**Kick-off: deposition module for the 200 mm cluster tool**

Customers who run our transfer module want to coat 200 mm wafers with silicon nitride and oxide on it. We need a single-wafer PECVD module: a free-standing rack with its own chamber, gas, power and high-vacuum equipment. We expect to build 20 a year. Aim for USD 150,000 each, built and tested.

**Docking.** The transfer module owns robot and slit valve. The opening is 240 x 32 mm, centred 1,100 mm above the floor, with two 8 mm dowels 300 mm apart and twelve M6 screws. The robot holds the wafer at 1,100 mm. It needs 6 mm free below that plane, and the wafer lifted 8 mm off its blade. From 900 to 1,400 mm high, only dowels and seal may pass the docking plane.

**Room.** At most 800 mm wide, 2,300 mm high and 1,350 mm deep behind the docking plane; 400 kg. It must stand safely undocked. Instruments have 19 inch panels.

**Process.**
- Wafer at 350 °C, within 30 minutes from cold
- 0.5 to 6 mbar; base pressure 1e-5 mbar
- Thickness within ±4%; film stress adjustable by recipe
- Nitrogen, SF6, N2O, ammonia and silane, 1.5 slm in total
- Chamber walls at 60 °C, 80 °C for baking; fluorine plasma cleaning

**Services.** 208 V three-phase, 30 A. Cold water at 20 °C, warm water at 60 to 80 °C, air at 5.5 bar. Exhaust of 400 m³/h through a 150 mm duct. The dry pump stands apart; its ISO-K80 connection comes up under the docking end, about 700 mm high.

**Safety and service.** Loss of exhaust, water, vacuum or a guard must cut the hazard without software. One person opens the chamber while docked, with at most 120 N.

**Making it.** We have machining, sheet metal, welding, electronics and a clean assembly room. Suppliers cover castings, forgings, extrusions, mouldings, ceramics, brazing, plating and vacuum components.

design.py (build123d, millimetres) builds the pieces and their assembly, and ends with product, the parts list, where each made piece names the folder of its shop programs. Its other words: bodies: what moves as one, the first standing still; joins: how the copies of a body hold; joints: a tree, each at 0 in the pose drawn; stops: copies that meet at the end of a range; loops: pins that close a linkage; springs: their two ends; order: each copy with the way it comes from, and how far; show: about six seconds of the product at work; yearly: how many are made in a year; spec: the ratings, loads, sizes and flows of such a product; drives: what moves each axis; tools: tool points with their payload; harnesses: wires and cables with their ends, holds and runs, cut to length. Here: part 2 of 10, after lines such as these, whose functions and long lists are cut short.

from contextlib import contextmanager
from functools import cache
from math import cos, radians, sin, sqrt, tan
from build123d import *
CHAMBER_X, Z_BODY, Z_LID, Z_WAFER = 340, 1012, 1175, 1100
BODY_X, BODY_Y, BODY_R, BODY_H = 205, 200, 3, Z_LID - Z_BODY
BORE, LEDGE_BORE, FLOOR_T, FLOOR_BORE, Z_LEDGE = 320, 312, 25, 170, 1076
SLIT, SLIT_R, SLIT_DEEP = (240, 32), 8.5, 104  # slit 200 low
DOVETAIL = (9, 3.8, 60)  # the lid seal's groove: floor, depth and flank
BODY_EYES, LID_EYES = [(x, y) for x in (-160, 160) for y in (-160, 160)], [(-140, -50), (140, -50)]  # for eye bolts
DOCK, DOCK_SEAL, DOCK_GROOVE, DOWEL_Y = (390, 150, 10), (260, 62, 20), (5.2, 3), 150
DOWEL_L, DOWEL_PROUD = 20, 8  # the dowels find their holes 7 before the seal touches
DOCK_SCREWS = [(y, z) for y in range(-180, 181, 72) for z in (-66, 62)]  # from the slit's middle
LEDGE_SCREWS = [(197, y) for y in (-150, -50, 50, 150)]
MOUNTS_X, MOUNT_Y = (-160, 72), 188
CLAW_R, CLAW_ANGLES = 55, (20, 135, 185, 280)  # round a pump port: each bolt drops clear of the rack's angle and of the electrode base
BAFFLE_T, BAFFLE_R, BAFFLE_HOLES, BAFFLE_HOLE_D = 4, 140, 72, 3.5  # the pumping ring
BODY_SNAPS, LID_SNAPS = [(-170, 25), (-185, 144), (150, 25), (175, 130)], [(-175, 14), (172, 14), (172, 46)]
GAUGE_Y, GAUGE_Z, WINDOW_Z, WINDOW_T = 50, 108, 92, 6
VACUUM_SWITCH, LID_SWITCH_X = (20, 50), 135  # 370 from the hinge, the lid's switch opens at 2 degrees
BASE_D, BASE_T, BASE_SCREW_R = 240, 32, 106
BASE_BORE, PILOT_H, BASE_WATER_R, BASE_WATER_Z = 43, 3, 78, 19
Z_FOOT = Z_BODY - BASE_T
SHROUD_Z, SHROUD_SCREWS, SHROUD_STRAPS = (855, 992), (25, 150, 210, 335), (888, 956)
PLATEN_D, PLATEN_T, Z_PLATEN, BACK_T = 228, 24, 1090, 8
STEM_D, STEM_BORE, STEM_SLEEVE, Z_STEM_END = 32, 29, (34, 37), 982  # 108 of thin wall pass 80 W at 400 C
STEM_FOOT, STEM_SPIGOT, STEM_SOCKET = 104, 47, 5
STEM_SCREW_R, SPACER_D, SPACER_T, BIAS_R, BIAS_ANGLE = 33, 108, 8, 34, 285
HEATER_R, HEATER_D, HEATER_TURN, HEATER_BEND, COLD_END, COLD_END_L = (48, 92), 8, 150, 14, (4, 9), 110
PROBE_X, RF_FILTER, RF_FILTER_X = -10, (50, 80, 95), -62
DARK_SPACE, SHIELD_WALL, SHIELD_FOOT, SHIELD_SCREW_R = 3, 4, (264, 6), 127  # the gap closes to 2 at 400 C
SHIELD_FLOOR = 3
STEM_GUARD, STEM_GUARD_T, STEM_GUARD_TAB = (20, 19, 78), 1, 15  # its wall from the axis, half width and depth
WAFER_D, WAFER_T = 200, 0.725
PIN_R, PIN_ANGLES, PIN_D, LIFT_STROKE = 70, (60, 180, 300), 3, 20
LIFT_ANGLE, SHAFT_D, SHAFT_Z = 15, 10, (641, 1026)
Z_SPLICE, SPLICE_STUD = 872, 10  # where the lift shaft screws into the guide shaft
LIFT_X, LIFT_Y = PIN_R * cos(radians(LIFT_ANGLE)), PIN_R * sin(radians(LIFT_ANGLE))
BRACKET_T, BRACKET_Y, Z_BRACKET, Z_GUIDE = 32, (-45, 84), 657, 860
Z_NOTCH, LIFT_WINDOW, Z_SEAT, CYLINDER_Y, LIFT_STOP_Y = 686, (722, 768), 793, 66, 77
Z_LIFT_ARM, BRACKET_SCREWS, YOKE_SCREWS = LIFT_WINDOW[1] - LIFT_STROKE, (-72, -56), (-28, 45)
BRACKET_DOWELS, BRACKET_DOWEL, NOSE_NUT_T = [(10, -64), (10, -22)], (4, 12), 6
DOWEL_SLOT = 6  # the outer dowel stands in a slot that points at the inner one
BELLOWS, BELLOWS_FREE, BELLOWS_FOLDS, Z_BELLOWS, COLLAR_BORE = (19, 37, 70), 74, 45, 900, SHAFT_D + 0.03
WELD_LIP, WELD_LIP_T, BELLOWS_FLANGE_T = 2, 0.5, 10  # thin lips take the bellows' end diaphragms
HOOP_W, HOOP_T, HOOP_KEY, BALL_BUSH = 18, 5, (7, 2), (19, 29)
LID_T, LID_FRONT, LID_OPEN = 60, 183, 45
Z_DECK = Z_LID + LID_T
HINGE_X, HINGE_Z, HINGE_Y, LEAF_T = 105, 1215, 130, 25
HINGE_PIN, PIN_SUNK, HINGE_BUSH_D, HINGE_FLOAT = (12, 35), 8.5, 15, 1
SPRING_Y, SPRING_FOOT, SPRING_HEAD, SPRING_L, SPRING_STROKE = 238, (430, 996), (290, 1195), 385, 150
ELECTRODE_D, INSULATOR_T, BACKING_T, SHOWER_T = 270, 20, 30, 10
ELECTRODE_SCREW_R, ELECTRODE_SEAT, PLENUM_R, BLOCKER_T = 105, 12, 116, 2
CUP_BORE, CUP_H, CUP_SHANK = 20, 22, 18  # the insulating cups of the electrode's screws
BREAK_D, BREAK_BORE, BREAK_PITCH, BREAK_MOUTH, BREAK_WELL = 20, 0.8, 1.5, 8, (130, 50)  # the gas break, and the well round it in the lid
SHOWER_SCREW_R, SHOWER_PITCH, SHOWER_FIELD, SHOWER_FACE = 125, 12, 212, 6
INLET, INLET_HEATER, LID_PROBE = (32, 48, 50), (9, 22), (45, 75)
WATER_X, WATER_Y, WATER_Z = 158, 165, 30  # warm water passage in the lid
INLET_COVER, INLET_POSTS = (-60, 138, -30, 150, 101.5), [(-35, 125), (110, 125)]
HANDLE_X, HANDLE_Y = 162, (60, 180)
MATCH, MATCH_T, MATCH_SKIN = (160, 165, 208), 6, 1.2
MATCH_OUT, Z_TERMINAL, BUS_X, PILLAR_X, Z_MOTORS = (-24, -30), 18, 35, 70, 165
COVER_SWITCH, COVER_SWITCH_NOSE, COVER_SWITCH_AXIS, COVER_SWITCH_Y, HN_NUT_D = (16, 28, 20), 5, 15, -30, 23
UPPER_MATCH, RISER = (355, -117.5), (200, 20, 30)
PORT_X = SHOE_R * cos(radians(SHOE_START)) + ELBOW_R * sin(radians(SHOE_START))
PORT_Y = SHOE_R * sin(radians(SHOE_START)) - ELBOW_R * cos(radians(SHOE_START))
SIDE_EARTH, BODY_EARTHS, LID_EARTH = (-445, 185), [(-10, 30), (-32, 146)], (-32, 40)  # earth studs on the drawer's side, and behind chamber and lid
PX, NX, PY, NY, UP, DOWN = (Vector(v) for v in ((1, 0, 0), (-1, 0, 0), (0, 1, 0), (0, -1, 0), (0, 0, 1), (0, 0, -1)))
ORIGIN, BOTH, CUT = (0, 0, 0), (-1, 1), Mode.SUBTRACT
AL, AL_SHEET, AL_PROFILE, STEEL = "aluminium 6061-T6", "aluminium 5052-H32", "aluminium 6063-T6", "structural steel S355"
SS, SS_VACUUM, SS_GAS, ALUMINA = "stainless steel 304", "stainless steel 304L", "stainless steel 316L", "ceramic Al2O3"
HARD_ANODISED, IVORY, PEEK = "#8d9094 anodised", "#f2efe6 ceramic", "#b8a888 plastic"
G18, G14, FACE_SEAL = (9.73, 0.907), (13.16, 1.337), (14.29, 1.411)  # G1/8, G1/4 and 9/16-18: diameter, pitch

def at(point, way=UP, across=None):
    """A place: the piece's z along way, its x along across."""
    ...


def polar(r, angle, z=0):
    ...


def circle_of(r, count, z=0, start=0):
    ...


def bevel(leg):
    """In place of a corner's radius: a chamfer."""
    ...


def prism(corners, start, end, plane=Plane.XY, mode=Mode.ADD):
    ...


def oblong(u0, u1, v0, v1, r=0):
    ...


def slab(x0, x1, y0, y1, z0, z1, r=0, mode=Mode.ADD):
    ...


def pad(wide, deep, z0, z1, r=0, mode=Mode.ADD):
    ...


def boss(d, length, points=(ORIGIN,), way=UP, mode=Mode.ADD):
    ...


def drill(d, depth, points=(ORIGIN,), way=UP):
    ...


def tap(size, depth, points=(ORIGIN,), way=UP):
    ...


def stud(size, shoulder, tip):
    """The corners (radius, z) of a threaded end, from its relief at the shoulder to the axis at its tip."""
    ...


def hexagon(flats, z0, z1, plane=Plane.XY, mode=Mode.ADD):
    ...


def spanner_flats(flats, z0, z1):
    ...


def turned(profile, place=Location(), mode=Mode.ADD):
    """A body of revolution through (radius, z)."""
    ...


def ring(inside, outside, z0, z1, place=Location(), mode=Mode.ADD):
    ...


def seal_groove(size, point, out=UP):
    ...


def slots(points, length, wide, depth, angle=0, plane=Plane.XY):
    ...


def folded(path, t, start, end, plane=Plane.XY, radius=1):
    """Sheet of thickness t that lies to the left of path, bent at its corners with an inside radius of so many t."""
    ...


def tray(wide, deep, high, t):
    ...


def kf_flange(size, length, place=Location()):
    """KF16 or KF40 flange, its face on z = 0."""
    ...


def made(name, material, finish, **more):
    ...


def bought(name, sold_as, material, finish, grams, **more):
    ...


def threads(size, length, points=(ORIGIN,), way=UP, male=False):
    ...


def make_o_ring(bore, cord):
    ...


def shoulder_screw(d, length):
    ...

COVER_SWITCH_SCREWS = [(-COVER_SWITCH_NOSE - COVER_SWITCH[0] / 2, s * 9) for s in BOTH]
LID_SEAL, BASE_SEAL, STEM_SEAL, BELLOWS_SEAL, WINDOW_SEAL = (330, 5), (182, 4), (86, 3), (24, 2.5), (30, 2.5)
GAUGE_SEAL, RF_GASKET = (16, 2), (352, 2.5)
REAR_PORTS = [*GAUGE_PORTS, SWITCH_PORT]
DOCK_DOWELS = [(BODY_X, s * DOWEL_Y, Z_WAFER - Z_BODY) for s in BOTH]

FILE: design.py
BASE_SCREWS, SHIELD_SCREWS = circle_of(BASE_SCREW_R, 8, start=22.5), circle_of(SHIELD_SCREW_R, 4)
PORTS = [Vector(PORT_X, s * PORT_Y, 0) for s in BOTH]
CLAWS = [(p + polar(CLAW_R, s * a), polar(1, s * a)) for s, p in zip(BOTH, PORTS) for a in CLAW_ANGLES]  # each bolt's place, and the way out from its port
HINGE_SCREWS, SWITCH_SCREWS = (100, 135), (-11, 11)
WINDOW_AT = at((0, BODY_Y, WINDOW_Z), PY)
WINDOW_SCREWS = circle_of(26, 4, start=45)


def on(place, points):
    """Points given in a piece's coordinates, where that piece is placed."""
    return [(place * Pos(p)).position for p in points]


def flat(points, z=0):
    return [(x, y, z) for x, y in points]


def dovetail():
    """The corners (radius, z) of the groove that keeps the lid's O-ring."""
    floor, deep, flank = DOVETAIL
    mouth = floor - 2 * deep / tan(radians(flank))
    return [((sum(LID_SEAL) + wide) / 2, BODY_H - z) for wide, z in ((-mouth, 0), (-floor, deep), (floor, deep), (mouth, 0))]


@made("Chamber body", AL, "aluminium", threads=threads(G14, 17, REAR_PORTS, PX))
def make_chamber_body():
    slit_z, (slit_w, slit_h), (seal_w, seal_h, seal_r), (groove_w, groove_deep) = Z_WAFER - Z_BODY, SLIT, DOCK_SEAL, DOCK_GROOVE
    dock = Plane(origin=(BODY_X, 0, slit_z), x_dir=PY, z_dir=PX)
    with BuildPart() as body:
        pad(2 * BODY_X, 2 * BODY_Y, 0, BODY_H, BODY_R)
        drill(BORE, Z_LID - Z_LEDGE, [(0, 0, BODY_H)], DOWN)
        drill(LEDGE_BORE, BODY_H - FLOOR_T, [(0, 0, BODY_H)], DOWN)
        drill(FLOOR_BORE, FLOOR_T)
        turned(dovetail(), mode=CUT)
        seal_groove(RF_GASKET, (0, 0, BODY_H))
        tap(6, 16, BASE_SCREWS)
        tap(4, 12, [p + UP * FLOOR_T for p in SHIELD_SCREWS], DOWN)
        tap(8, 22, [(x, s * MOUNT_Y, 0) for x in MOUNTS_X for s in BOTH])
        tap(10, 24, flat(BODY_EYES, BODY_H), DOWN)
        # docking face: slit 200 low
        prism(oblong(-slit_w / 2, slit_w / 2, -slit_h / 2, slit_h / 2, SLIT_R), -SLIT_DEEP, 0, dock, CUT)
        with BuildSketch(dock):
            RectangleRounded(seal_w + groove_w, seal_h + groove_w, seal_r + groove_w / 2)
            RectangleRounded(seal_w - groove_w, seal_h - groove_w, seal_r - groove_w / 2, mode=CUT)
        extrude(amount=-groove_deep, mode=CUT)
        tap(6, 14, [(BODY_X, y, slit_z + z) for y, z in DOCK_SCREWS], NX)
        drill(8, 15, DOCK_DOWELS, NX)
        # pump ports: ISO-K63 with wall claws
        drill(70, 4.5, PORTS)
        drill(60, Z_LEDGE - Z_BODY - 6, PORTS)
        tap(8, 17, [seat for seat, _ in CLAWS])
        # rear face: earth studs, hinges, gauges and vacuum switch
        tap(6, 14, [(-BODY_X, y, z) for y, z in BODY_EARTHS], PX)
        tap(8, 20, [(-BODY_X, s * HINGE_Y, z) for s in BOTH for z in HINGE_SCREWS], PX)
        tap(G14, 17, REAR_PORTS, PX)
        drill(7, 60, REAR_PORTS, PX)
        for port in REAR_PORTS:
            seal_groove(GAUGE_SEAL, port, NX)
        # far side: lid switch and window
        tap(4, 14, [(LID_SWITCH_X + u, BODY_Y, BODY_H - 9) for u in SWITCH_SCREWS], NY)
        drill(25, 45, [WINDOW_AT.position], NY)
        drill(40, WINDOW_T, [WINDOW_AT.position], NY)
        seal_groove(WINDOW_SEAL, (0, BODY_Y - WINDOW_T, WINDOW_Z), PY)
        tap(4, 10, on(WINDOW_AT, WINDOW_SCREWS), NY)
        # jackets' studs
        for s in BOTH:
            tap(5, 18, [(x, s * BODY_Y, z) for x, z in BODY_SNAPS], NY * s)
        tap(5, 9, flat(LEDGE_SCREWS, BODY_H), DOWN)
    return body.part


@bought("RF gasket", "conductive O-ring 352 x 2.5, nickel-aluminium filled silicone", "silicone", "grey rubber", 11)
def make_rf_gasket():
    return make_o_ring(*RF_GASKET)


@made("Dock blank", AL, "#dcdcd8 anodised")
def make_dock_blank():
    wide, high, t = DOCK
    with BuildPart() as plate:
        slab(-wide / 2, wide / 2, -high / 2 - 2, high / 2 - 2, 0, t, 2)
        drill(6.6, t, [(y, z, 0) for y, z in DOCK_SCREWS])
        drill(8.2, DOWEL_PROUD + 0.5, [(s * DOWEL_Y, 0, 0) for s in BOTH])
    return plate.part


@bought("Dock seal", "O-ring 190 x 4, FKM, laid in an oblong groove", "rubber FKM", "black rubber", 14)
def make_dock_seal():
    with BuildPart() as seal:
        with BuildSketch(mode=Mode.PRIVATE) as way:
            RectangleRounded(*DOCK_SEAL)
        with BuildSketch(Plane.XZ):
            with Locations((DOCK_SEAL[0] / 2, 0)):
                Circle(2)
        sweep(path=way.wire())
    return seal.part


@bought("Dock dowel", "ISO2338 8x20", SS, "stainless", 8)
def make_dock_dowel():
    with BuildPart() as pin:
        boss(8, DOWEL_L)
    return pin.part


@bought("Window", "quartz window 39.5 x 6 with RF mesh", "quartz glass", "clear", 16)
def make_window():
    with BuildPart() as disc:
        boss(39.5, 6, way=DOWN)
    return disc.part


@made("Window ring", "PEEK", PEEK)
def make_window_ring():
    with BuildPart() as clamp:
        turned([(14, 0), (32, 0), (32, 6, bevel(1)), (14, 6, bevel(1))])
        drill(4.5, 6, WINDOW_SCREWS)
    return clamp.part


GAUGE_SEAT = 26


@made("Gauge stub", SS_VACUUM, "stainless", threads=threads(G14, 12, [(0, 0, GAUGE_SEAT)], male=True))
def make_gauge_stub():  # KF16 to G1/4
    with BuildPart() as stub:
        kf_flange(16, 16)
        turned([(0, 16), (12.5, 16), (12.5, GAUGE_SEAT, bevel(0.5)), *stud(G14, GAUGE_SEAT, GAUGE_SEAT + 12)])
        drill(7, GAUGE_SEAT + 12)
        spanner_flats(22, 16, GAUGE_SEAT)
    return stub.part


@bought("Manometer", "capacitance gauge KF16, 10 mbar, 24 V 2 W", SS, "grey paint", 337)
def make_manometer():
    with BuildPart() as gauge:
        kf_flange(16, 30)
        turned([(0, 30), (27.5, 30), (27.5, 109, 2), (0, 109)])
        pad(31, 12.5, 109, 115)
    return gauge.part


@bought("Pirani gauge", "vacuum gauge KF16, Pirani, 24 V 1 W", SS, "grey paint", 107)
def make_pirani_gauge():
    with BuildPart() as gauge:
        kf_flange(16, 28)
        pad(33, 33, 28, 85, 4)
    return gauge.part


VACUUM_SWITCH_L = 55


@bought("Vacuum switch", "absolute pressure switch G1/4, 316L diaphragm, closes below 50 mbar, contact 24 V", SS_GAS, "stainless", 130, threads=threads(G14, 12, way=DOWN, male=True))
def make_vacuum_switch():
    with BuildPart() as switch:
        boss(G14[0], 12, way=DOWN)
        hexagon(27, 0, 10)
        turned([(0, 10), (13, 10), (13, VACUUM_SWITCH_L, 2), (0, VACUUM_SWITCH_L)])
        drill(5, 16, [(0, 0, -12)])
    return switch.part


@made("Pumping ring", AL, HARD_ANODISED)
def make_pumping_ring():
    """Its holes, 690 mm2 in all, throttle the gas ahead of the channel below: the one over a port draws 5% more than the furthest."""
    with BuildPart() as baffle:
        ring(PLATEN_D + 16, BORE - 1, 0, BAFFLE_T)
        drill(BAFFLE_HOLE_D, BAFFLE_T, circle_of(BAFFLE_R, BAFFLE_HOLES))
    return baffle.part


# ======== Heated lower electrode

LIFT_AT = Vector(LIFT_X, LIFT_Y, 0)
BELLOWS_SCREWS = circle_of(24, 3, start=LIFT_ANGLE)
STEM_SCREWS = circle_of(STEM_SCREW_R, 4, start=LIFT_ANGLE + 45)
PINS = [polar(PIN_R, a) for a in PIN_ANGLES]
PLUG_THREAD, LID_PLUG_THREAD, PLUG_L = (16, 1), (22, 1), 4
BIAS_AT, OUT_THREAD, HN_THREAD, HN_JACK_L = polar(BIAS_R, BIAS_ANGLE), (20, 1.5), (19.05, 1.27), 22  # type HN: 3/4-20
RF_FILTER_SCREWS = [(0, s * (RF_FILTER[1] / 2 + 7), 0) for s in BOTH]
STEM_GUARD_SCREWS = [Vector(STEM_GUARD[0] + STEM_GUARD_TAB - 6, y, 0) for y in (-2, 10)]
BASE_DOWELS = [(LIFT_X + x, y, 0) for x, y in BRACKET_DOWELS]
BASE_WATER = [Vector(0, s * BASE_WATER_R, 0) for s in BOTH]
BASE_PLUGS = [(Vector(-BASE_WATER_R, 0, BASE_WATER_Z) - polar(46, s * 45), polar(1, s * 45)) for s in BOTH]  # mouth and way of the two water holes
BASE_SWITCHES = [at((-6, STEM_GUARD[1], 0), DOWN, NY), at(BIAS_AT + polar(HN_NUT_D / 2, -50), DOWN, polar(1, 130))]  # on the stem guard and on the bias plug's nut


@made("Electrode base", AL, "aluminium")
def make_electrode_base():
    """Its raised land pilots in the chamber's floor and centres the stem insulator."""
    bore, rim, pilot, seat, land = BASE_BORE / 2, BASE_D / 2, FLOOR_BORE / 2 - 0.05, SPACER_D / 2 + 0.15, BASE_T + PILOT_H
    with BuildPart() as base:
        turned([(bore, 0, bevel(1)), (rim, 0, bevel(1)), (rim, BASE_T), (pilot, BASE_T), (pilot, land, bevel(1)), (seat, land, bevel(1)), (seat, BASE_T), (bore, BASE_T, bevel(1))])
        seal_groove(BASE_SEAL, (0, 0, BASE_T))
        seal_groove(STEM_SEAL, (0, 0, BASE_T))
        drill(6.6, BASE_T, BASE_SCREWS)
        drill(11, 14, BASE_SCREWS)
        drill(9, BASE_T, STEM_SCREWS)
        drill(14, 14, STEM_SCREWS)
        tap(PLUG_THREAD, PLUG_L + 3, STEM_SCREWS)
        drill(13, BASE_T, [BIAS_AT])
        tap(OUT_THREAD, 12, [BIAS_AT])
        drill(14, land, [LIFT_AT])
        tap(4, 10, [LIFT_AT + p for p in BELLOWS_SCREWS] + [PX * RF_FILTER_X + p for p in RF_FILTER_SCREWS] + STEM_GUARD_SCREWS)
        tap(3, 8, [p for place in BASE_SWITCHES for p in on(place, flat(COVER_SWITCH_SCREWS))])
        tap(6, 16, [(LIFT_X, y, 0) for y in BRACKET_SCREWS])
        slots(BASE_DOWELS[:1], DOWEL_SLOT, BRACKET_DOWEL[0] + 0.02, 8, 90)
        drill(BRACKET_DOWEL[0], 8, BASE_DOWELS[1:])
        for a in SHROUD_SCREWS:
            tap(4, 8, [polar(BASE_D / 2, a, 6)], -polar(1, a))
        # warm water, which takes the stem's heat from its seals: two deep holes that cross
        for mouth, way in BASE_PLUGS:
            drill(14, 12, [mouth], -way)
            tap(G18, 12, [mouth], way)
            drill(7, 162, [mouth], way)
        drill(6.6, BASE_WATER_Z, BASE_WATER)
        tap(G18, 10, BASE_WATER)
    return base.part


@made("Stem insulator", ALUMINA, IVORY)
def make_stem_insulator():
    with BuildPart() as spacer:
        turned(oblong(STEM_SPIGOT / 2 + 0.15, SPACER_D / 2, 0, SPACER_T, bevel(0.5)))
        drill(6.5, SPACER_T, STEM_SCREWS)
        drill(9.5, SPACER_T, [BIAS_AT])
    return spacer.part


@made("Screw insulator", "PEEK", PEEK)
def make_screw_insulator():
    with BuildPart() as bush:
        turned([(2.65, -17), (4.45, -17, bevel(0.5)), (4.45, 0), (6.5, 0), (6.5, 3), (2.65, 3)])
    return bush.part


def screw_plug(thread):
    """Shuts the hole at a screw that carries RF voltage, and comes out only with a key."""
    with BuildPart() as plug:
        boss(thread[0], PLUG_L, way=DOWN)
        hexagon(6, -2.5, 0, mode=CUT)
    return plug.part


@bought("Screw plug", "threaded blanking plug M16 x 1 x 4, hexagon socket, PEEK", "PEEK", PEEK, 1, threads=threads(PLUG_THREAD, PLUG_L, way=DOWN, male=True))
def make_screw_plug():
    return screw_plug(PLUG_THREAD)


Z_STEM, Z_BACK = Z_BODY + SPACER_T, Z_PLATEN - PLATEN_T - BACK_T
STEM_H, FOOT_T = Z_BACK + STEM_SOCKET - Z_STEM_END, Z_BACK - DARK_SPACE - Z_STEM


@made("Platen stem", AL, "aluminium")
def make_platen_stem():
    with BuildPart() as stem:
        ring(STEM_BORE, STEM_D, 0, STEM_H)
    return stem.part


@made("Stem foot", AL, "aluminium", threads=threads(5, 13, [BIAS_AT]))
def make_stem_foot():
    """Its sleeve reaches down round the stem and is welded to it there only: the heat break is folded back on itself."""
    (bore, sleeve), foot, spigot, low = (d / 2 for d in STEM_SLEEVE), STEM_FOOT / 2, STEM_SPIGOT / 2, Z_STEM_END - Z_STEM
    with BuildPart() as part:
        turned([(0, low), (sleeve, low), (sleeve, -2, 1), (spigot, -2, bevel(0.5)), (spigot, 0), (foot, 0, bevel(0.5)), (foot, FOOT_T, bevel(1)), (0, FOOT_T)])
        drill(2 * bore, FOOT_T - low - WELD_LIP, [UP * FOOT_T], DOWN)
        drill(STEM_D + 0.03, WELD_LIP, [UP * low])
        seal_groove(STEM_SEAL, ORIGIN, DOWN)
        tap(5, 13, STEM_SCREWS + [BIAS_AT])
    return part.part


@made("Platen back", AL, "aluminium")
def make_platen_back():
    with BuildPart() as back:
        ring(STEM_BORE, PLATEN_D, 0, BACK_T)
        drill(STEM_D + 0.1, STEM_SOCKET)
        drill(4, BACK_T, PINS)
    return back.part


def heater_track(wide, mode):
    """One run from cold end to cold end: half the inner circle, round the outer one, and back by the other half."""
    (inner, outer), (x, y) = HEATER_R, COLD_END
    centre = Vector(sqrt((inner - HEATER_BEND) ** 2 - (y + HEATER_BEND) ** 2), y + HEATER_BEND)
    with BuildSketch() as track:
        with BuildLine():
            run = Line((x, y), (centre.X, y))
            for point in (centre.normalized() * inner, polar(inner, HEATER_TURN), polar(outer, HEATER_TURN), polar(outer, 0)):
                run = TangentArc(run @ 1, point, tangent=run % 1)
            mirror(about=Plane.XZ)
            offset(amount=wide / 2)
        make_face()
    extrude(track.sketch, amount=HEATER_D, dir=UP, mode=mode)


@made("Platen", AL, HARD_ANODISED)
def make_platen():
    with BuildPart() as platen:
        turned([(0, 0), (PLATEN_D / 2, 0), (PLATEN_D / 2, PLATEN_T, bevel(1)), (0, PLATEN_T)])
        heater_track(HEATER_D, CUT)
        drill(PIN_D + 0.2, PLATEN_T, PINS)
        drill(5, 3, [p + UP * PLATEN_T for p in PINS], DOWN)  # seats of the pins' heads
        tap(6, 16, [PX * PROBE_X])  # thermocouple
    return platen.part


COLD_ENDS = [Vector(COLD_END[0], s * COLD_END[1], 0) for s in BOTH]


@bought("Platen heater", "mineral-insulated heating element 208 V 1700 W, square 8, formed, with two cold ends", "nickel alloy 625", "stainless", 350)
def make_platen_heater():
    with BuildPart() as element:
        heater_track(HEATER_D - 0.1, Mode.ADD)
        boss(7, COLD_END_L, COLD_ENDS, DOWN)
    return element.part


@bought("Thermocouple", "temperature probe K, duplex for control and cut-out, 6 x 120, M6 tip, 600 C", SS, "stainless", 25, threads=threads(6, 12, male=True))
def make_thermocouple():
    with BuildPart() as probe:
        boss(6, 12)
        boss(7, 100, way=DOWN)
        hexagon(10, -110, -100)
    return probe.part


@bought("Heater filter", "RF blocking filter 13.56 MHz for a heater, 250 V 10 A, with thermocouple transmitter and thermal cut-out relay", "aluminium", "aluminium", 520)
def make_heater_filter():
    wide, long, high = RF_FILTER
    with BuildPart() as case:
        pad(wide, long, -high, 0, 4)
        pad(20, long + 28, -3, 0, 4)
        drill(4.5, 3, RF_FILTER_SCREWS, DOWN)
    return case.part


@made("Stem guard", AL_SHEET, "aluminium")
def make_stem_guard():
    """Hangs below z = 0 and closes on the filter's face: the ends of heater and thermocouple carry the platen's RF voltage."""
    (wall, half, deep), t, back = STEM_GUARD, STEM_GUARD_T, RF_FILTER_X + RF_FILTER[0] / 2 + 0.5
    with BuildPart() as guard:
        folded([(back, -deep), (wall + t, -deep), (wall + t, -t), (wall + STEM_GUARD_TAB, -t)], t, 2 * t - half, half - 2 * t, Plane.XZ)
        folded([(back, -half), (wall + t, -half), (wall + t, half), (back, half)], t, 3 * t - deep, -3 * t)
        drill(4.5, t, STEM_GUARD_SCREWS, DOWN)
    return guard.part


SHIELD_H = Z_PLATEN - 10 - Z_BODY - FLOOR_T
SHIELD_ROOM = (STEM_FOOT / 2 + DARK_SPACE + SHIELD_FLOOR, PLATEN_D / 2 + DARK_SPACE, 0, Z_BACK - DARK_SPACE - SHIELD_FLOOR - Z_BODY - FLOOR_T)  # radii and heights: the lift hoop rises in it


@made("Dark space shield", AL, HARD_ANODISED)
def make_dark_space_shield():
    """Earthed on the chamber's floor, it follows the platen's rim and back and the stem's foot: no plasma burns in so narrow a gap."""
    (neck, bore, _, ceiling), rim, foot = SHIELD_ROOM, SHIELD_FOOT[0] / 2, SHIELD_FOOT[1]
    with BuildPart() as shield:
        turned([(bore, 0), (rim, 0), (rim, foot, bevel(0.5)), (bore + SHIELD_WALL, foot, 1), (bore + SHIELD_WALL, SHIELD_H, bevel(1)), (bore, SHIELD_H, bevel(1))])
        ring(2 * neck, 2 * bore, ceiling, ceiling + SHIELD_FLOOR)
        ring(2 * (neck - SHIELD_FLOOR), 2 * neck, PILOT_H + 1 - FLOOR_T, ceiling + SHIELD_FLOOR)
        drill(6, SHIELD_FLOOR, [p + UP * ceiling for p in PINS])
        drill(10, SHIELD_FLOOR, [LIFT_AT + UP * ceiling])  # the raised hoop's screw head
        drill(4.5, foot, SHIELD_SCREWS)
    return shield.part


BIAS_ROD_L, BIAS_PIN, BIAS_BAND = 32, 4, (6, 10)


@made("Bias rod", "copper", "silver", threads=threads(5, 10, male=True))
def make_bias_rod():
    """Screws into the stem's foot; its socket holds the contact band."""
    with BuildPart() as rod:
        turned([(0, -BIAS_ROD_L), (4, -BIAS_ROD_L, bevel(0.5)), (4, 0), *stud(5, 0, 10)])
        drill(BIAS_BAND[0], 13, [DOWN * BIAS_ROD_L])
        spanner_flats(7, -14, -4)
    return rod.part


@bought("Contact band", "louvred spring contact band for a pin of 4 in a bore of 6, beryllium copper 0.15, silver plated, 40 A", "bronze", "silver", 0.2, flexible=True)
def make_contact_band():
    """Its waist of springy louvres presses 0.2 into the jack's pin, and follows it 0.4 off centre."""
    r, waist, long, t = BIAS_BAND[0] / 2 + 0.045, BIAS_PIN / 2 - 0.2, BIAS_BAND[1], 0.15
    outside = [(r, 0), (r, 1.5), (waist + t, long / 2), (r, long - 1.5), (r, long)]
    with BuildPart() as band:
        turned(outside + [(u - t, z) for u, z in outside[::-1]])
        for way in circle_of(1, 6):
            prism(oblong(-0.2, 0.2, 1.5, long - 1.5), 0, r + t, Plane(at(ORIGIN, way, UP.cross(way))), CUT)
        slab(0, r + t, -0.2, 0.2, 0, long, mode=CUT)  # the open seam of the rolled strip
    return band.part


HN_THREADS = threads(OUT_THREAD, MATCH_T, way=DOWN, male=True) + threads(HN_THREAD, 12, [(0, 0, HN_JACK_L)], DOWN, True)


def hn_jack(pin):
    boss(OUT_THREAD[0], MATCH_T, way=DOWN)
    boss(pin, Z_TERMINAL, way=DOWN)
    hexagon(27, 0, 6)
    boss(HN_THREAD[0], HN_JACK_L)


@bought("Bias jack", "HN jack, 5 kV, bulkhead M20 x 1.5, plain pin 4", "brass", "chrome", 60, threads=HN_THREADS)
def make_bias_jack():
    with BuildPart() as jack:
        hn_jack(BIAS_PIN)
    return jack.part


def hn_nut():
    boss(HN_NUT_D, 17, [(0, 0, -12)])
    drill(HN_THREAD[0], 12, way=DOWN)


@bought("HN plug", "HN plug, 5 kV, straight, clamped", "brass", "chrome", 55, threads=threads(HN_THREAD, 12, way=DOWN))
def make_hn_plug():
    with BuildPart() as plug:
        hn_nut()
        boss(16, 26)
    return plug.part


@bought("HN elbow plug", "HN plug, 5 kV, right angle, clamped", "brass", "chrome", 85, threads=threads(HN_THREAD, 12, way=DOWN))
def make_hn_elbow_plug():
    with BuildPart() as plug:
        hn_nut()
        pad(18, 18, 5, 23, 2)
        boss(16, 28, [(0, 0, 14)], PX)
    return plug.part


@made("Edge ring", ALUMINA, IVORY)
def make_edge_ring():  # wafer pocket 200
    pocket, rim = WAFER_D / 2 + 0.5, PLATEN_D / 2 + 1.2
    with BuildPart() as edge:
        turned([(pocket, 0), (rim, 0), (rim, -8, bevel(0.5)), (rim + 4, -8, bevel(0.5)), (rim + 4, 2.5, 1.5), (pocket, 2.5, bevel(1))])
    return edge.part


@bought("Wafer", "silicon wafer 200 mm", "crystal silicon", "#5b5f8a silicon", 53, prop=True)
def make_wafer():
    with BuildPart() as wafer:
        boss(WAFER_D, WAFER_T)
        prism([(WAFER_D / 2 - 1, 0), (WAFER_D / 2 + 1, -2), (WAFER_D / 2 + 1, 2)], 0, WAFER_T, mode=CUT)
    return wafer.part


@made("Shroud", SS, "stainless")
def make_shroud():
    high = SHROUD_Z[1] - SHROUD_Z[0]
    with BuildPart() as shroud:
        ring(BASE_D, BASE_D + 2, 0, high)
        slab(0, BASE_D, -0.5, 0.5, 0, high, mode=CUT)  # open seam
        for a in SHROUD_SCREWS:
            drill(4.5, 4, [polar(BASE_D / 2 - 2, a, Z_FOOT + 6 - SHROUD_Z[0])], polar(1, a))
    return shroud.part


@bought("Shroud strap", "self-adhesive hook-and-loop strap 44 x 20", "fabric", "black plastic", 2)
def make_shroud_strap():
    with BuildPart() as strap:
        ring(BASE_D + 2, BASE_D + 6, -12, 12)
        prism(oblong(-22, 22, -10, 10, 3), 0, BASE_D, Plane.YZ, Mode.INTERSECT)
    return strap.part


# ======== Pin lift


CYLINDER_NOSE, BUSH_SEAT = (22, 1.5), BALL_BUSH[0]


@made("Lift bracket", AL, "#e4e6ec anodised")
def make_lift_bracket():
    """Stands on z = 0 about x = 0; y is measured from the chamber's axis."""
    (y0, y1), (low, high), half, seat, r = BRACKET_Y, LIFT_WINDOW, BRACKET_T / 2, Z_SEAT - NOSE_NUT_T, 5.5
    edge = [(y0, Z_BRACKET), (y1, Z_BRACKET), (y1, Z_NOTCH), (44, Z_NOTCH, r), (44, low), (-5, low, r), (-5, high, r), (y1, high), (y1, seat), (45, seat, r), (45, Z_GUIDE)]
    edge += [(-15, Z_GUIDE, r), (-15, Z_FOOT), (-80, Z_FOOT), (-80, Z_FOOT - 14), (y0, Z_FOOT - 14, r)]
    with BuildPart() as bracket:
        prism([(c[0], c[1] - Z_BRACKET, *c[2:]) for c in edge], -half, half, Plane.YZ)
        drill(BUSH_SEAT, Z_GUIDE - Z_BRACKET, [(0, LIFT_Y, 0)])  # both bushes' seats in line
        tap(CYLINDER_NOSE, seat - high, [(0, CYLINDER_Y, high - Z_BRACKET)])
        tap(6, Z_NOTCH - Z_BRACKET, [(0, LIFT_STOP_Y, 0)])  # stop screw
        drill(10.5, Z_NOTCH - Z_BRACKET, [(0, CYLINDER_Y, 0)])  # way for the rod's screw and its key
        tap(6, 16, [(0, y, 0) for y in YOKE_SCREWS])
        drill(6.6, 14, [(0, y, Z_FOOT - Z_BRACKET) for y in BRACKET_SCREWS], DOWN)
        drill(BRACKET_DOWEL[0], 8, flat(BRACKET_DOWELS, Z_FOOT - Z_BRACKET), DOWN)
    return bracket.part


@bought("Bracket dowel", "ISO2338 4x12", SS, "stainless", 1.2)
def make_bracket_dowel():
    with BuildPart() as pin:
        boss(*BRACKET_DOWEL)
    return pin.part


@bought("Ball bush", "linear ball bush 10 x 19 x 29, standard, 372 N", "bearing steel 100Cr6", "stainless", 30)
def make_ball_bush():
    with BuildPart() as bush:
        ring(SHAFT_D + 0.04, BALL_BUSH[0] - 0.03, 0, BALL_BUSH[1])
    return bush.part


CYLINDER = "round air cylinder ISO 6432, 25 x 25, nose M22 x 1.5, rod tapped M6, magnetic piston"
LIFT_ARM_H, CYLINDER_PORTS, CYLINDER_TURN = 36, (8, 80), -25  # turned so that the upper port's fitting clears the shroud


@bought("Lift cylinder", CYLINDER, "aluminium", "#7a4a38 paint", 190, threads=threads(CYLINDER_NOSE, 20, way=DOWN, male=True) + threads(G18, 7, [(15, 0, z) for z in CYLINDER_PORTS], NX))
def make_lift_cylinder():
    with BuildPart() as barrel:
        turned([(5.05, -20), (11, -20), (11, 0), (15, 0), (15, 16), (13.5, 16), (13.5, 72), (15, 72), (15, 88), (0, 88), (0, 62), (5.05, 62)])
        tap(G18, 7, [(15, 0, z) for z in CYLINDER_PORTS], NX)
    return barrel.part


@bought("Lift cylinder nut", CYLINDER, "mild steel S235", "zinc steel", 12, threads=threads(CYLINDER_NOSE, NOSE_NUT_T, way=DOWN))
def make_lift_cylinder_nut():
    """Locks the barrel at whatever angle its fittings need."""
    with BuildPart() as nut:
        hexagon(27, -NOSE_NUT_T, 0)
        drill(CYLINDER_NOSE[0], NOSE_NUT_T, way=DOWN)
    return nut.part


REED, REED_Z = "cylinder reed switch 24 V 0.1 A on a band clamp for a barrel of 27", (26, 46)


@bought("Reed switch", REED, "PA6", "#2a3f8f plastic", 7)
def make_reed_switch():
    with BuildPart() as switch:
        slab(-20, -13.9, -7, 7, -7, 7, 1)
    return switch.part


@bought("Reed band", REED, SS, "stainless", 2, flexible=True)
def make_reed_band():
    with BuildPart() as band:
        ring(26.96, 27.8, -4, 4)
    return band.part


SPEED_MOUTH = (20, 0, 11)


@bought("Speed control", "one-way flow control elbow G1/8, 4 mm push-in", "brass", "chrome", 22, threads=threads(G18, 6, way=DOWN, male=True))
def make_speed_control():
    reach, _, rise = SPEED_MOUTH
    with BuildPart() as elbow:
        boss(G18[0], 6, way=DOWN)
        boss(14, 21)
        boss(9, reach, [(0, 0, rise)], PX)
    return elbow.part


@bought("Lift cylinder rod", CYLINDER, SS, "chrome", 50, threads=threads(6, 16, [(0, 0, Z_LIFT_ARM - Z_SEAT)]))
def make_lift_cylinder_rod():
    with BuildPart() as rod:
        boss(10, 82, [(0, 0, Z_LIFT_ARM - Z_SEAT)])
        drill(6, 16, [(0, 0, Z_LIFT_ARM - Z_SEAT)])
    return rod.part


ARM_HALF, ARM_CLAMP, ARM_SLIT, ARM_SCREW = 14, 20, 1, Vector(9, 7, -10)

@made("Lift arm", AL, "aluminium")
def make_lift_arm():
    """Hangs below z = 0; y is measured from the chamber's axis."""
    with BuildPart() as arm:
        prism([(0, 0), (82, 0), (82, -LIFT_ARM_H), (48, -LIFT_ARM_H), (48, -ARM_CLAMP, 5.5), (0, -ARM_CLAMP)], -ARM_HALF, ARM_HALF, Plane.YZ)
        drill(SHAFT_D, ARM_CLAMP, [(0, LIFT_Y, 0)], DOWN)
        slab(-ARM_SLIT / 2, ARM_SLIT / 2, 0, LIFT_Y, -ARM_CLAMP, 0, mode=CUT)  # a screw across the slit clamps the guide shaft
        tap(5, ARM_HALF + ARM_SCREW.X, [ARM_SCREW], NX)
        drill(5.5, ARM_SCREW.X, [ARM_SCREW], NX)
        drill(9.5, ARM_HALF, [ARM_SCREW], PX)
        drill(6.6, LIFT_ARM_H, [(0, CYLINDER_Y, 0)], DOWN)
        drill(11, LIFT_ARM_H - 8, [(0, CYLINDER_Y, -LIFT_ARM_H)])
    return arm.part


GUIDE_L, LIFT_SHAFT_L = Z_SPLICE - SHAFT_Z[0], SHAFT_Z[1] - Z_SPLICE


@made("Guide shaft", "hardened shaft steel", "chrome", threads=threads(6, SPLICE_STUD + 4, [(0, 0, GUIDE_L)], DOWN))
def make_guide_shaft():
    """Linear shafting 10 h6, 60 HRC at its skin: the raceway of both ball bushes, outside the vacuum."""
    with BuildPart() as shaft:
        turned([(0, 0), (SHAFT_D / 2, 0, bevel(1)), (SHAFT_D / 2, GUIDE_L, bevel(0.5)), (0, GUIDE_L)])
        tap(6, SPLICE_STUD + 4, [(0, 0, GUIDE_L)], DOWN)
        spanner_flats(9, GUIDE_L - 8, GUIDE_L)
    return shaft.part


@made("Lift shaft", SS_GAS, "stainless", threads=threads(6, SPLICE_STUD, way=DOWN, male=True))
def make_lift_shaft():
    """Reaches through the bellows into the vacuum; the tongue at its top keys the hoop."""
    r, shoulder, (key_w, key_h) = SHAFT_D / 2, LIFT_SHAFT_L, HOOP_KEY
    top = shoulder + key_h - 0.2
    with BuildPart() as shaft:
        turned([(0, top), (r, top), (r, 0), *stud(6, 0, -SPLICE_STUD)])
        spanner_flats(key_w - 0.05, shoulder, top)
        tap(4, 13, [(0, 0, top)], DOWN)
    return shaft.part


@made("Bellows collar", SS_GAS, "stainless")
def make_bellows_collar():
    r = BELLOWS[1] / 2
    with BuildPart() as collar:
        turned([(0, 0), (r, 0), (r, -WELD_LIP_T), (r - WELD_LIP, -WELD_LIP_T), (r - WELD_LIP, -3), (7, -3), (7, -8), (0, -8)])
        drill(COLLAR_BORE, 8, way=DOWN)
    return collar.part


@made("Lift bellows", SS_GAS, "stainless")
def make_lift_bellows():  # edge-welded
    with BuildPart() as bellows:
        ring(BELLOWS[0], BELLOWS[1], 0, BELLOWS[2])
    return bellows.part


@made("Bellows flange", SS_GAS, "stainless")
def make_bellows_flange():
    r, top = BELLOWS[0] / 2 - 0.02, BELLOWS_FLANGE_T
    bore, ledge = r - WELD_LIP_T, r + WELD_LIP_T
    with BuildPart() as flange:  # the lip centres the last diaphragm by its bore
        turned([(bore, -WELD_LIP), (r, -WELD_LIP), (r, 0), (ledge, 0), (ledge, WELD_LIP), (29, WELD_LIP, bevel(0.5)), (29, top, bevel(0.5)), (bore, top)])
        seal_groove(BELLOWS_SEAL, (0, 0, top))
        drill(4.5, top, BELLOWS_SCREWS)
    return flange.part


@made("Lift hoop", SS_GAS, "stainless")
def make_lift_hoop():
    with BuildPart() as hoop:
        ring(2 * PIN_R - HOOP_W, 2 * PIN_R + HOOP_W, 0, HOOP_T)
        slab(0, PIN_R + HOOP_W, LIFT_Y - HOOP_KEY[0] / 2, LIFT_Y + HOOP_KEY[0] / 2, 0, HOOP_KEY[1], mode=CUT)
        drill(4.5, HOOP_T, [LIFT_AT])
    return hoop.part


Z_PIN = SHAFT_Z[1] + HOOP_T


@made("Lift pin", ALUMINA, IVORY)
def make_lift_pin():
    """Stands loose on the hoop, so that it follows the hot platen outward."""
    r, head, length = PIN_D / 2, 2.3, Z_PLATEN - Z_PIN
    with BuildPart() as pin:
        turned([(0, 0), (r, 0, bevel(0.3)), (r, length - 2.8), (head, length - 2), (head, length, 0.5), (0, length)])
    return pin.part


# ======== Lid and upper electrode

ELECTRODE_SEAL, BREAK_SEAL, NIPPLE_SEAL, NIPPLE_SEAT = (250, 4), (12, 2.5), (10, 1.5), (13.6, 1.15)
ELECTRODE_SCREWS = circle_of(ELECTRODE_SCREW_R, 8)
UPPER_MATCH_AT = at((*UPPER_MATCH, Z_DECK + RISER[2]), UP, NX)
FEED = Vector(UPPER_MATCH[0] - MATCH_OUT[0] - CHAMBER_X, UPPER_MATCH[1] - MATCH_OUT[1], 0)
RISER_SCREWS = [(UPPER_MATCH[0] - CHAMBER_X + s * (RISER[0] / 2 - 10), UPPER_MATCH[1] + y) for s in BOTH for y in (-70, 70)]
INLET_SCREWS = [(0, s * 18) for s in BOTH]
LID_LEAF_Y, LID_LEAF_SCREWS, LID_FRONT_SNAPS = HINGE_Y - LEAF_T - 1, (8, 20), [(-160, 42), (160, 42)]
LID_WATER = [(WATER_X, -WATER_Y), (-WATER_X, -WATER_Y)]
SPRING_STUDS = [((SPRING_HEAD[0] - CHAMBER_X, s * BODY_Y, SPRING_HEAD[1] - Z_LID), NY * s) for s in BOTH]


@made("Lid", AL, "aluminium", threads=[t for point, way in SPRING_STUDS for t in threads(10, 21, [point], way)])
def make_lid():
    def top(points):
        return [(p[0], p[1], LID_T) for p in map(tuple, points)]

    with BuildPart() as lid:
        slab(-BODY_X, LID_FRONT, -BODY_Y, BODY_Y, 0, LID_T, BODY_R)
        seal_groove(ELECTRODE_SEAL, ORIGIN, DOWN)
        drill(9, LID_T, ELECTRODE_SCREWS)
        drill(CUP_BORE, LID_T - ELECTRODE_SEAT, top(ELECTRODE_SCREWS), DOWN)
        tap(LID_PLUG_THREAD, PLUG_L + 3, top(ELECTRODE_SCREWS), DOWN)
        drill(20.5, LID_T, [ORIGIN, FEED])  # gas break and RF feed
        drill(*BREAK_WELL)  # keeps earth away from the gas break, so that the RF voltage falls along all its length
        tap(5, 14, top(RISER_SCREWS + INLET_SCREWS + INLET_POSTS + [(HANDLE_X, y) for y in HANDLE_Y]), DOWN)
        tap(6, 14, top([LID_PROBE]), DOWN)
        tap(10, 22, top(LID_EYES), DOWN)
        # water passage: two deep holes across, one along, plugged at their mouths
        drill(8, BODY_Y + WATER_Y + 5, [(s * WATER_X, -BODY_Y, WATER_Z) for s in BOTH], PY)
        drill(7, BODY_X + WATER_X, [(-BODY_X, WATER_Y, WATER_Z)], PX)
        tap(G18, 12, [(s * WATER_X, -BODY_Y, WATER_Z) for s in BOTH], PY)
        tap(G18, 12, [(-BODY_X, WATER_Y, WATER_Z)], PX)
        drill(7, LID_T - WATER_Z, top(LID_WATER), DOWN)
        tap(G18, 10, top(LID_WATER), DOWN)
        # earth stud, hinge leaves, switch magnet, jackets and gas springs
        tap(6, 14, [(-BODY_X, *LID_EARTH)], PX)
        tap(6, 16, [(-BODY_X, s * LID_LEAF_Y, z) for s in BOTH for z in LID_LEAF_SCREWS], PX)
        tap(4, 14, [(LID_SWITCH_X + u, BODY_Y, 9) for u in SWITCH_SCREWS], NY)
        tap(5, 17, [(LID_FRONT, y, z) for y, z in LID_FRONT_SNAPS], NX)
        for s, (point, way) in zip(BOTH, SPRING_STUDS):
            tap(5, 12, [(x, s * BODY_Y, z) for x, z in LID_SNAPS], way)
            tap(10, 21, [point], way)
    return lid.part


@made("Electrode insulator", ALUMINA, IVORY)
def make_electrode_insulator():
    skirt, low = ELECTRODE_D / 2 + 1, -INSULATOR_T - BACKING_T - 5
    with BuildPart() as insulator:
        turned([(118, 0, bevel(1)), (skirt + 7, 0, bevel(1)), (skirt + 7, low, 2), (skirt, low, bevel(1)), (skirt, -INSULATOR_T), (118, -INSULATOR_T, bevel(1))])
    return insulator.part


@made("Insulating cup", "PEEK", PEEK)
def make_insulating_cup():
    """Centres the washer and disc springs of a live screw behind a wall of 3.7; the way over its rim to the lid is 14."""
    r, guide = CUP_BORE / 2 - 0.1, DISC_SPRINGS[1] / 2 + 0.2
    with BuildPart() as cup:
        turned([(2.65, -CUP_SHANK), (4.45, -CUP_SHANK, bevel(0.5)), (4.45, 0), (r, 0, bevel(0.5)), (r, CUP_H), (guide, CUP_H), (guide, 3), (2.65, 3)])
    return cup.part


@bought("Lid plug", "threaded blanking plug M22 x 1 x 4, hexagon socket, PEEK", "PEEK", PEEK, 2, threads=threads(LID_PLUG_THREAD, PLUG_L, way=DOWN, male=True))
def make_lid_plug():
    return screw_plug(LID_PLUG_THREAD)


DISC_SPRINGS = (5.2, 12, 1.9)


@bought("Disc springs", "three nested disc springs 12 x 5.2 x 0.6, stainless, 2.15 high free, 1.4 kN at 1.9", SS, "stainless", 1.3)
def make_disc_springs():
    """Eight packs press the electrode to the lid with 11 kN, against 5 kN of the atmosphere and 3 kN of the seals."""
    bore, outside, high = DISC_SPRINGS
    with BuildPart() as pack:
        turned([(bore / 2, 0.1), (outside / 2 - 1, 0), (outside / 2, 0), (outside / 2, high - 0.1), (bore / 2 + 1, high), (bore / 2, high)])
    return pack.part


BLOCKER_SCREWS = circle_of(56, 3)


@made("Backing plate", AL, "aluminium", threads=threads(6, 14, [FEED + UP * BACKING_T], DOWN))
def make_backing_plate():
    with BuildPart() as plate:
        turned([(0, 14), (48, 14), (48, 10), (PLENUM_R, 10), (PLENUM_R, 0), (ELECTRODE_D / 2, 0), (ELECTRODE_D / 2, BACKING_T, bevel(1)), (0, BACKING_T)])
        drill(BREAK_MOUTH, BACKING_T)
        seal_groove(ELECTRODE_SEAL, (0, 0, BACKING_T))
        seal_groove(BREAK_SEAL, (0, 0, BACKING_T))
        tap(5, 15, [p + UP * BACKING_T for p in ELECTRODE_SCREWS], DOWN)
        tap(6, 14, [FEED + UP * BACKING_T], DOWN)
        tap(5, 15, circle_of(SHOWER_SCREW_R, 8))
        tap(4, 11, [p + UP * 10 for p in BLOCKER_SCREWS])
    return plate.part


@made("Blocker plate", AL, HARD_ANODISED)
def make_blocker_plate():
    with BuildPart() as plate:
        boss(126, BLOCKER_T)
        drill(4.5, BLOCKER_T, BLOCKER_SCREWS)
        drill(2.5, BLOCKER_T, circle_of(16, 6) + circle_of(29, 12) + circle_of(42, 18))
    return plate.part


@made("Showerhead", AL, HARD_ANODISED)
def make_showerhead():
    grid = [polar(i * SHOWER_PITCH, 0) + polar(j * SHOWER_PITCH, 60) for i in range(-12, 13) for j in range(-12, 13)]
    jets = [p + UP * SHOWER_FACE for p in grid if p.length < SHOWER_FIELD / 2]
    with BuildPart() as head:
        turned([(0, 0), (ELECTRODE_D / 2, 0, 2), (ELECTRODE_D / 2, SHOWER_T), (PLENUM_R, SHOWER_T), (PLENUM_R, SHOWER_FACE), (0, SHOWER_FACE)])
        drill(5.5, SHOWER_T, circle_of(SHOWER_SCREW_R, 8))
        drill(9.5, 5.5, circle_of(SHOWER_SCREW_R, 8))
        drill(2, 4, jets, DOWN)
        drill(1, SHOWER_FACE, jets, DOWN)
    return head.part


@made("Gas break", ALUMINA, IVORY)
def make_gas_break():
    """Nineteen capillaries, too narrow for a glow at the 0.17 of the electrode's voltage that falls on a centimetre; 2 slm pass with 80 mbar."""
    with BuildPart() as tube:
        boss(BREAK_D, INSULATOR_T + LID_T)
        drill(BREAK_BORE, INSULATOR_T + LID_T, [ORIGIN, *circle_of(BREAK_PITCH, 6), *circle_of(2 * BREAK_PITCH, 12)])
    return tube.part


INLET_H = INLET[2]
INLET_HEATER_AT, INLET_SET_SCREW = Vector(INLET[0] / 2, *INLET_HEATER), Vector(9, INLET[1] / 2, INLET_HEATER[1])


@made("Inlet block", SS_GAS, "stainless")
def make_inlet_block():
    with BuildPart() as block:
        pad(*INLET[:2], 0, INLET_H, 2)
        seal_groove(BREAK_SEAL, ORIGIN, DOWN)
        drill(5.5, INLET_H, [ORIGIN] + flat(INLET_SCREWS))
        drill(BREAK_MOUTH, 4)  # spreads the gas over the capillaries
        drill(10, 20, flat(INLET_SCREWS, INLET_H), DOWN)
        tap(G18, 10, [(0, 0, INLET_H)], DOWN)
        drill(*NIPPLE_SEAT, [(0, 0, INLET_H)], DOWN)  # seat of the nipple's O-ring
        drill(6, INLET[0], [INLET_HEATER_AT], NX)
        tap(4, INLET[1] / 2 - INLET_HEATER[0], [INLET_SET_SCREW], NY)
    return block.part


@bought("Inlet heater", "PTC cartridge heater 6 x 30, 24 V 40 W, self-limiting at 120 C", SS, "stainless", 6)
def make_inlet_heater():
    with BuildPart() as cartridge:
        boss(5.96, 30, way=DOWN)
    return cartridge.part


@bought("Lid probe", "screw-in temperature probe Pt100, M6 x 10, 200 C", SS, "stainless", 12, threads=threads(6, 10, way=DOWN, male=True))
def make_lid_probe():
    with BuildPart() as probe:
        boss(6, 10, way=DOWN)
        hexagon(10, 0, 8)
        boss(5, 16)
    return probe.part


Z_SLEEVE, FEED_L = INSULATOR_T + LID_T, INSULATOR_T + LID_T + RISER[2] + Z_TERMINAL


@made("RF feed rod", "copper", "silver", threads=threads(6, 10, way=DOWN, male=True))
def make_rf_feed_rod():
    with BuildPart() as rod:
        turned([(0, FEED_L), (5, FEED_L, bevel(0.5)), (5, 0), *stud(6, 0, -10)])
        spanner_flats(8, FEED_L - 7, FEED_L)
        tap(4, 11, [(0, 0, FEED_L)], DOWN)
    return rod.part


@made("Feed sleeve", "PTFE", "white plastic")
def make_feed_sleeve():
    collar = Z_SLEEVE + RISER[2]
    with BuildPart() as sleeve:
        turned([(5.25, 1), (10, 1, bevel(1)), (10, Z_SLEEVE), (14, Z_SLEEVE), (14, collar), (9, collar), (9, collar + 8, bevel(1)), (5.25, collar + 8)])
    return sleeve.part


@made("Feed shield", AL, "aluminium")
def make_feed_shield():
    """The outer conductor between match and lid."""
    with BuildPart() as shield:
        turned(oblong(14.2, 19, 0, RISER[2], bevel(0.5)))
    return shield.part


COVER_MIDDLE = Vector((INLET_COVER[0] + INLET_COVER[1]) / 2, (INLET_COVER[2] + INLET_COVER[3]) / 2, 0)
COVER_SOCKETS = [(100, 35), (100, 75)]


@made("Inlet cover", AL_SHEET, "#f4f4f2 paint")
def make_inlet_cover():
    """Lies on its top face."""
    x0, x1, y0, y1, high = INLET_COVER
    with BuildPart() as cover:
        tray(x1 - x0, y1 - y0, high, 1.5)
        drill(5.5, 1.5, [(x - COVER_MIDDLE.X, COVER_MIDDLE.Y - y, 0) for x, y in INLET_POSTS])
        drill(16.2, 1.5, [(x - COVER_MIDDLE.X, COVER_MIDDLE.Y - y, 0) for x, y in COVER_SOCKETS])
        drill(24, 1.5, [(-COVER_MIDDLE.X, COVER_MIDDLE.Y, 0)])  # gas line
    return cover.part


@bought("Cover post", "hexagon standoff M5, male-female, 100 long", "aluminium", "aluminium", 22, threads=threads(5, 8, way=DOWN, male=True) + threads(5, 12, [(0, 0, INLET_COVER[4] - 1.5)], DOWN))
def make_cover_post():
    with BuildPart() as standoff:
        hexagon(10, 0, INLET_COVER[4] - 1.5)
        boss(5, 8, way=DOWN)
        drill(5, 12, [(0, 0, INLET_COVER[4] - 1.5)], DOWN)
    return standoff.part


@bought("Lid handle", "bow handle 120, screwed from the front, M5", "aluminium", "chrome", 70)
def make_lid_handle():
    half = (HANDLE_Y[1] - HANDLE_Y[0]) / 2
    with BuildPart() as handle:
        prism([(-half - 9, 0), (9 - half, 0), (9 - half, 32, 8), (half - 9, 32, 8), (half - 9, 0), (half + 9, 0), (half + 9, 44, 14), (-half - 9, 44, 14)], -8, 8, Plane.YZ)
        drill(5.5, 10, [(0, s * half, 0) for s in BOTH])
        drill(10, 40, [(0, s * half, 10) for s in BOTH])
    return handle.part


HINGE_OFF = CHAMBER_X - BODY_X - HINGE_X


def body_leaf(side):
    """About the hinge pin, whose shoulder is sunk in it; the slanted flat stops the lid."""
    low, rim = Z_BODY + HINGE_SCREWS[0] - 14 - HINGE_Z, Z_LID - 8 - HINGE_Z
    stop = [polar(HINGE_OFF, LID_OPEN) + polar(s, LID_OPEN + 90) for s in (3, 19)]
    with BuildPart() as leaf:
        prism([(HINGE_OFF, low), (HINGE_OFF, rim), (20, rim + 10, 8), *[(p.X, p.Y) for p in stop], (-16, 20, 10), (-16, -30, 10), (10, -60, 8), (10, low)], -LEAF_T / 2, LEAF_T / 2)
        tap(10, LEAF_T, [(0, 0, -LEAF_T / 2)])
        drill(HINGE_PIN[0], PIN_SUNK, [(0, 0, side * LEAF_T / 2)], DOWN * side)
        drill(9, 20, [(10, Z_BODY + z - HINGE_Z, 0) for z in HINGE_SCREWS], PX)
    return leaf.part


@made("Near body leaf", AL, "aluminium")
def make_near_body_leaf():
    return body_leaf(-1)


@made("Far body leaf", AL, "aluminium")
def make_far_body_leaf():
    return body_leaf(1)


@made("Lid leaf", AL, "aluminium")
def make_lid_leaf():
    """Its slot lets the vented lid lie level on the O-ring, and the vacuum draw it down to the metal."""
    low, wide = Z_LID + 1 - HINGE_Z, HINGE_BUSH_D + 0.1
    with BuildPart() as leaf:
        prism([(HINGE_OFF, low), (HINGE_OFF, 16), (-14, 16, 12), (-14, -11.5, 11), (15, -11.5, 3.5), (15, low)], -LEAF_T / 2, LEAF_T / 2)
        slots([(0, -HINGE_FLOAT / 2)], wide + HINGE_FLOAT, wide, LEAF_T, 90, Plane.XY.offset(-LEAF_T / 2))
        drill(6.6, 15, [(15, Z_LID + z - HINGE_Z, 0) for z in LID_LEAF_SCREWS], PX)
    return leaf.part


@bought("Hinge bush", "sintered bronze bush 12 x 15 x 25", "bronze", "brass", 11)
def make_hinge_bush():
    with BuildPart() as bush:
        ring(HINGE_PIN[0] + 0.03, HINGE_BUSH_D, -LEAF_T / 2, LEAF_T / 2)
    return bush.part


@bought("Hinge pin", "shoulder screw 12 x 35, M10, ISO 7379, 12.9", "alloy steel 42CrMo4", "blackened steel", 56, threads=threads(10, 16, way=DOWN, male=True))
def make_hinge_pin():
    return shoulder_screw(*HINGE_PIN)


@bought("Spring pin", "shoulder screw 8 x 12, M6, ISO 7379, stainless", SS, "stainless", 13, threads=threads(6, 11, way=DOWN, male=True))
def make_spring_pin():
    return shoulder_screw(8, 12)


SPRING_SEAT = SPRING_Y - 6


@made("Spring stud", SS, "stainless", threads=threads(10, 16, way=DOWN, male=True))
def make_spring_stud():
    with BuildPart() as part:
        hexagon(16, 0, SPRING_SEAT - BODY_Y)
        turned([(0, 0), *stud(10, 0, -16)])
        tap(6, 14, [(0, 0, SPRING_SEAT - BODY_Y)], DOWN)
    return part.part


GAS_SPRING = "gas spring with eyes 8/18, stroke 150, length 385, 200 N"
LOCKING_SPRING, SPRING_BARREL, SPRING_LOCKED = GAS_SPRING + ", with safety locking sleeve", 212, 378


def spring_eye():
    boss(16, 10, [(0, 0, -5)])
    slab(0, 20, -5, 5, -5, 5)
    drill(8.1, 10, [(0, 0, -5)])


def spring_tube():
    with BuildPart() as tube:
        spring_eye()
        turned([(0, 20), (9, 20, 3), (9, SPRING_BARREL, 1.5), (4.1, SPRING_BARREL), (4.1, 26), (0, 26)], at(ORIGIN, PX))
    return tube.part


def spring_rod(sleeve=0):
    with BuildPart() as rod:
        spring_eye()
        boss(8, SPRING_L - SPRING_STROKE - 48, [(20, 0, 0)], PX)
        if sleeve:
            turned([(0, 20), (5, 20), (11.5, 29), (11.5, sleeve), (10.25, sleeve), (10.25, 29), (0, 29)], at(ORIGIN, PX))
    return rod.part


@bought("Gas spring tube", GAS_SPRING, "mild steel S235", "black paint", 150)
def make_gas_spring_tube():
    return spring_tube()


@bought("Gas spring rod", GAS_SPRING, "steel C45", "chrome", 95)
def make_gas_spring_rod():
    return spring_rod()


@bought("Locking gas spring tube", LOCKING_SPRING, "mild steel S235", "black paint", 150)
def make_locking_gas_spring_tube():
    return spring_tube()


@bought("Locking gas spring rod", LOCKING_SPRING, "steel C45", "chrome", 190)
def make_locking_gas_spring_rod():
    """With the lid open, the sleeve tips under the tube's end and props it until a hand pushes it back."""
    return spring_rod(SPRING_LOCKED - SPRING_BARREL)
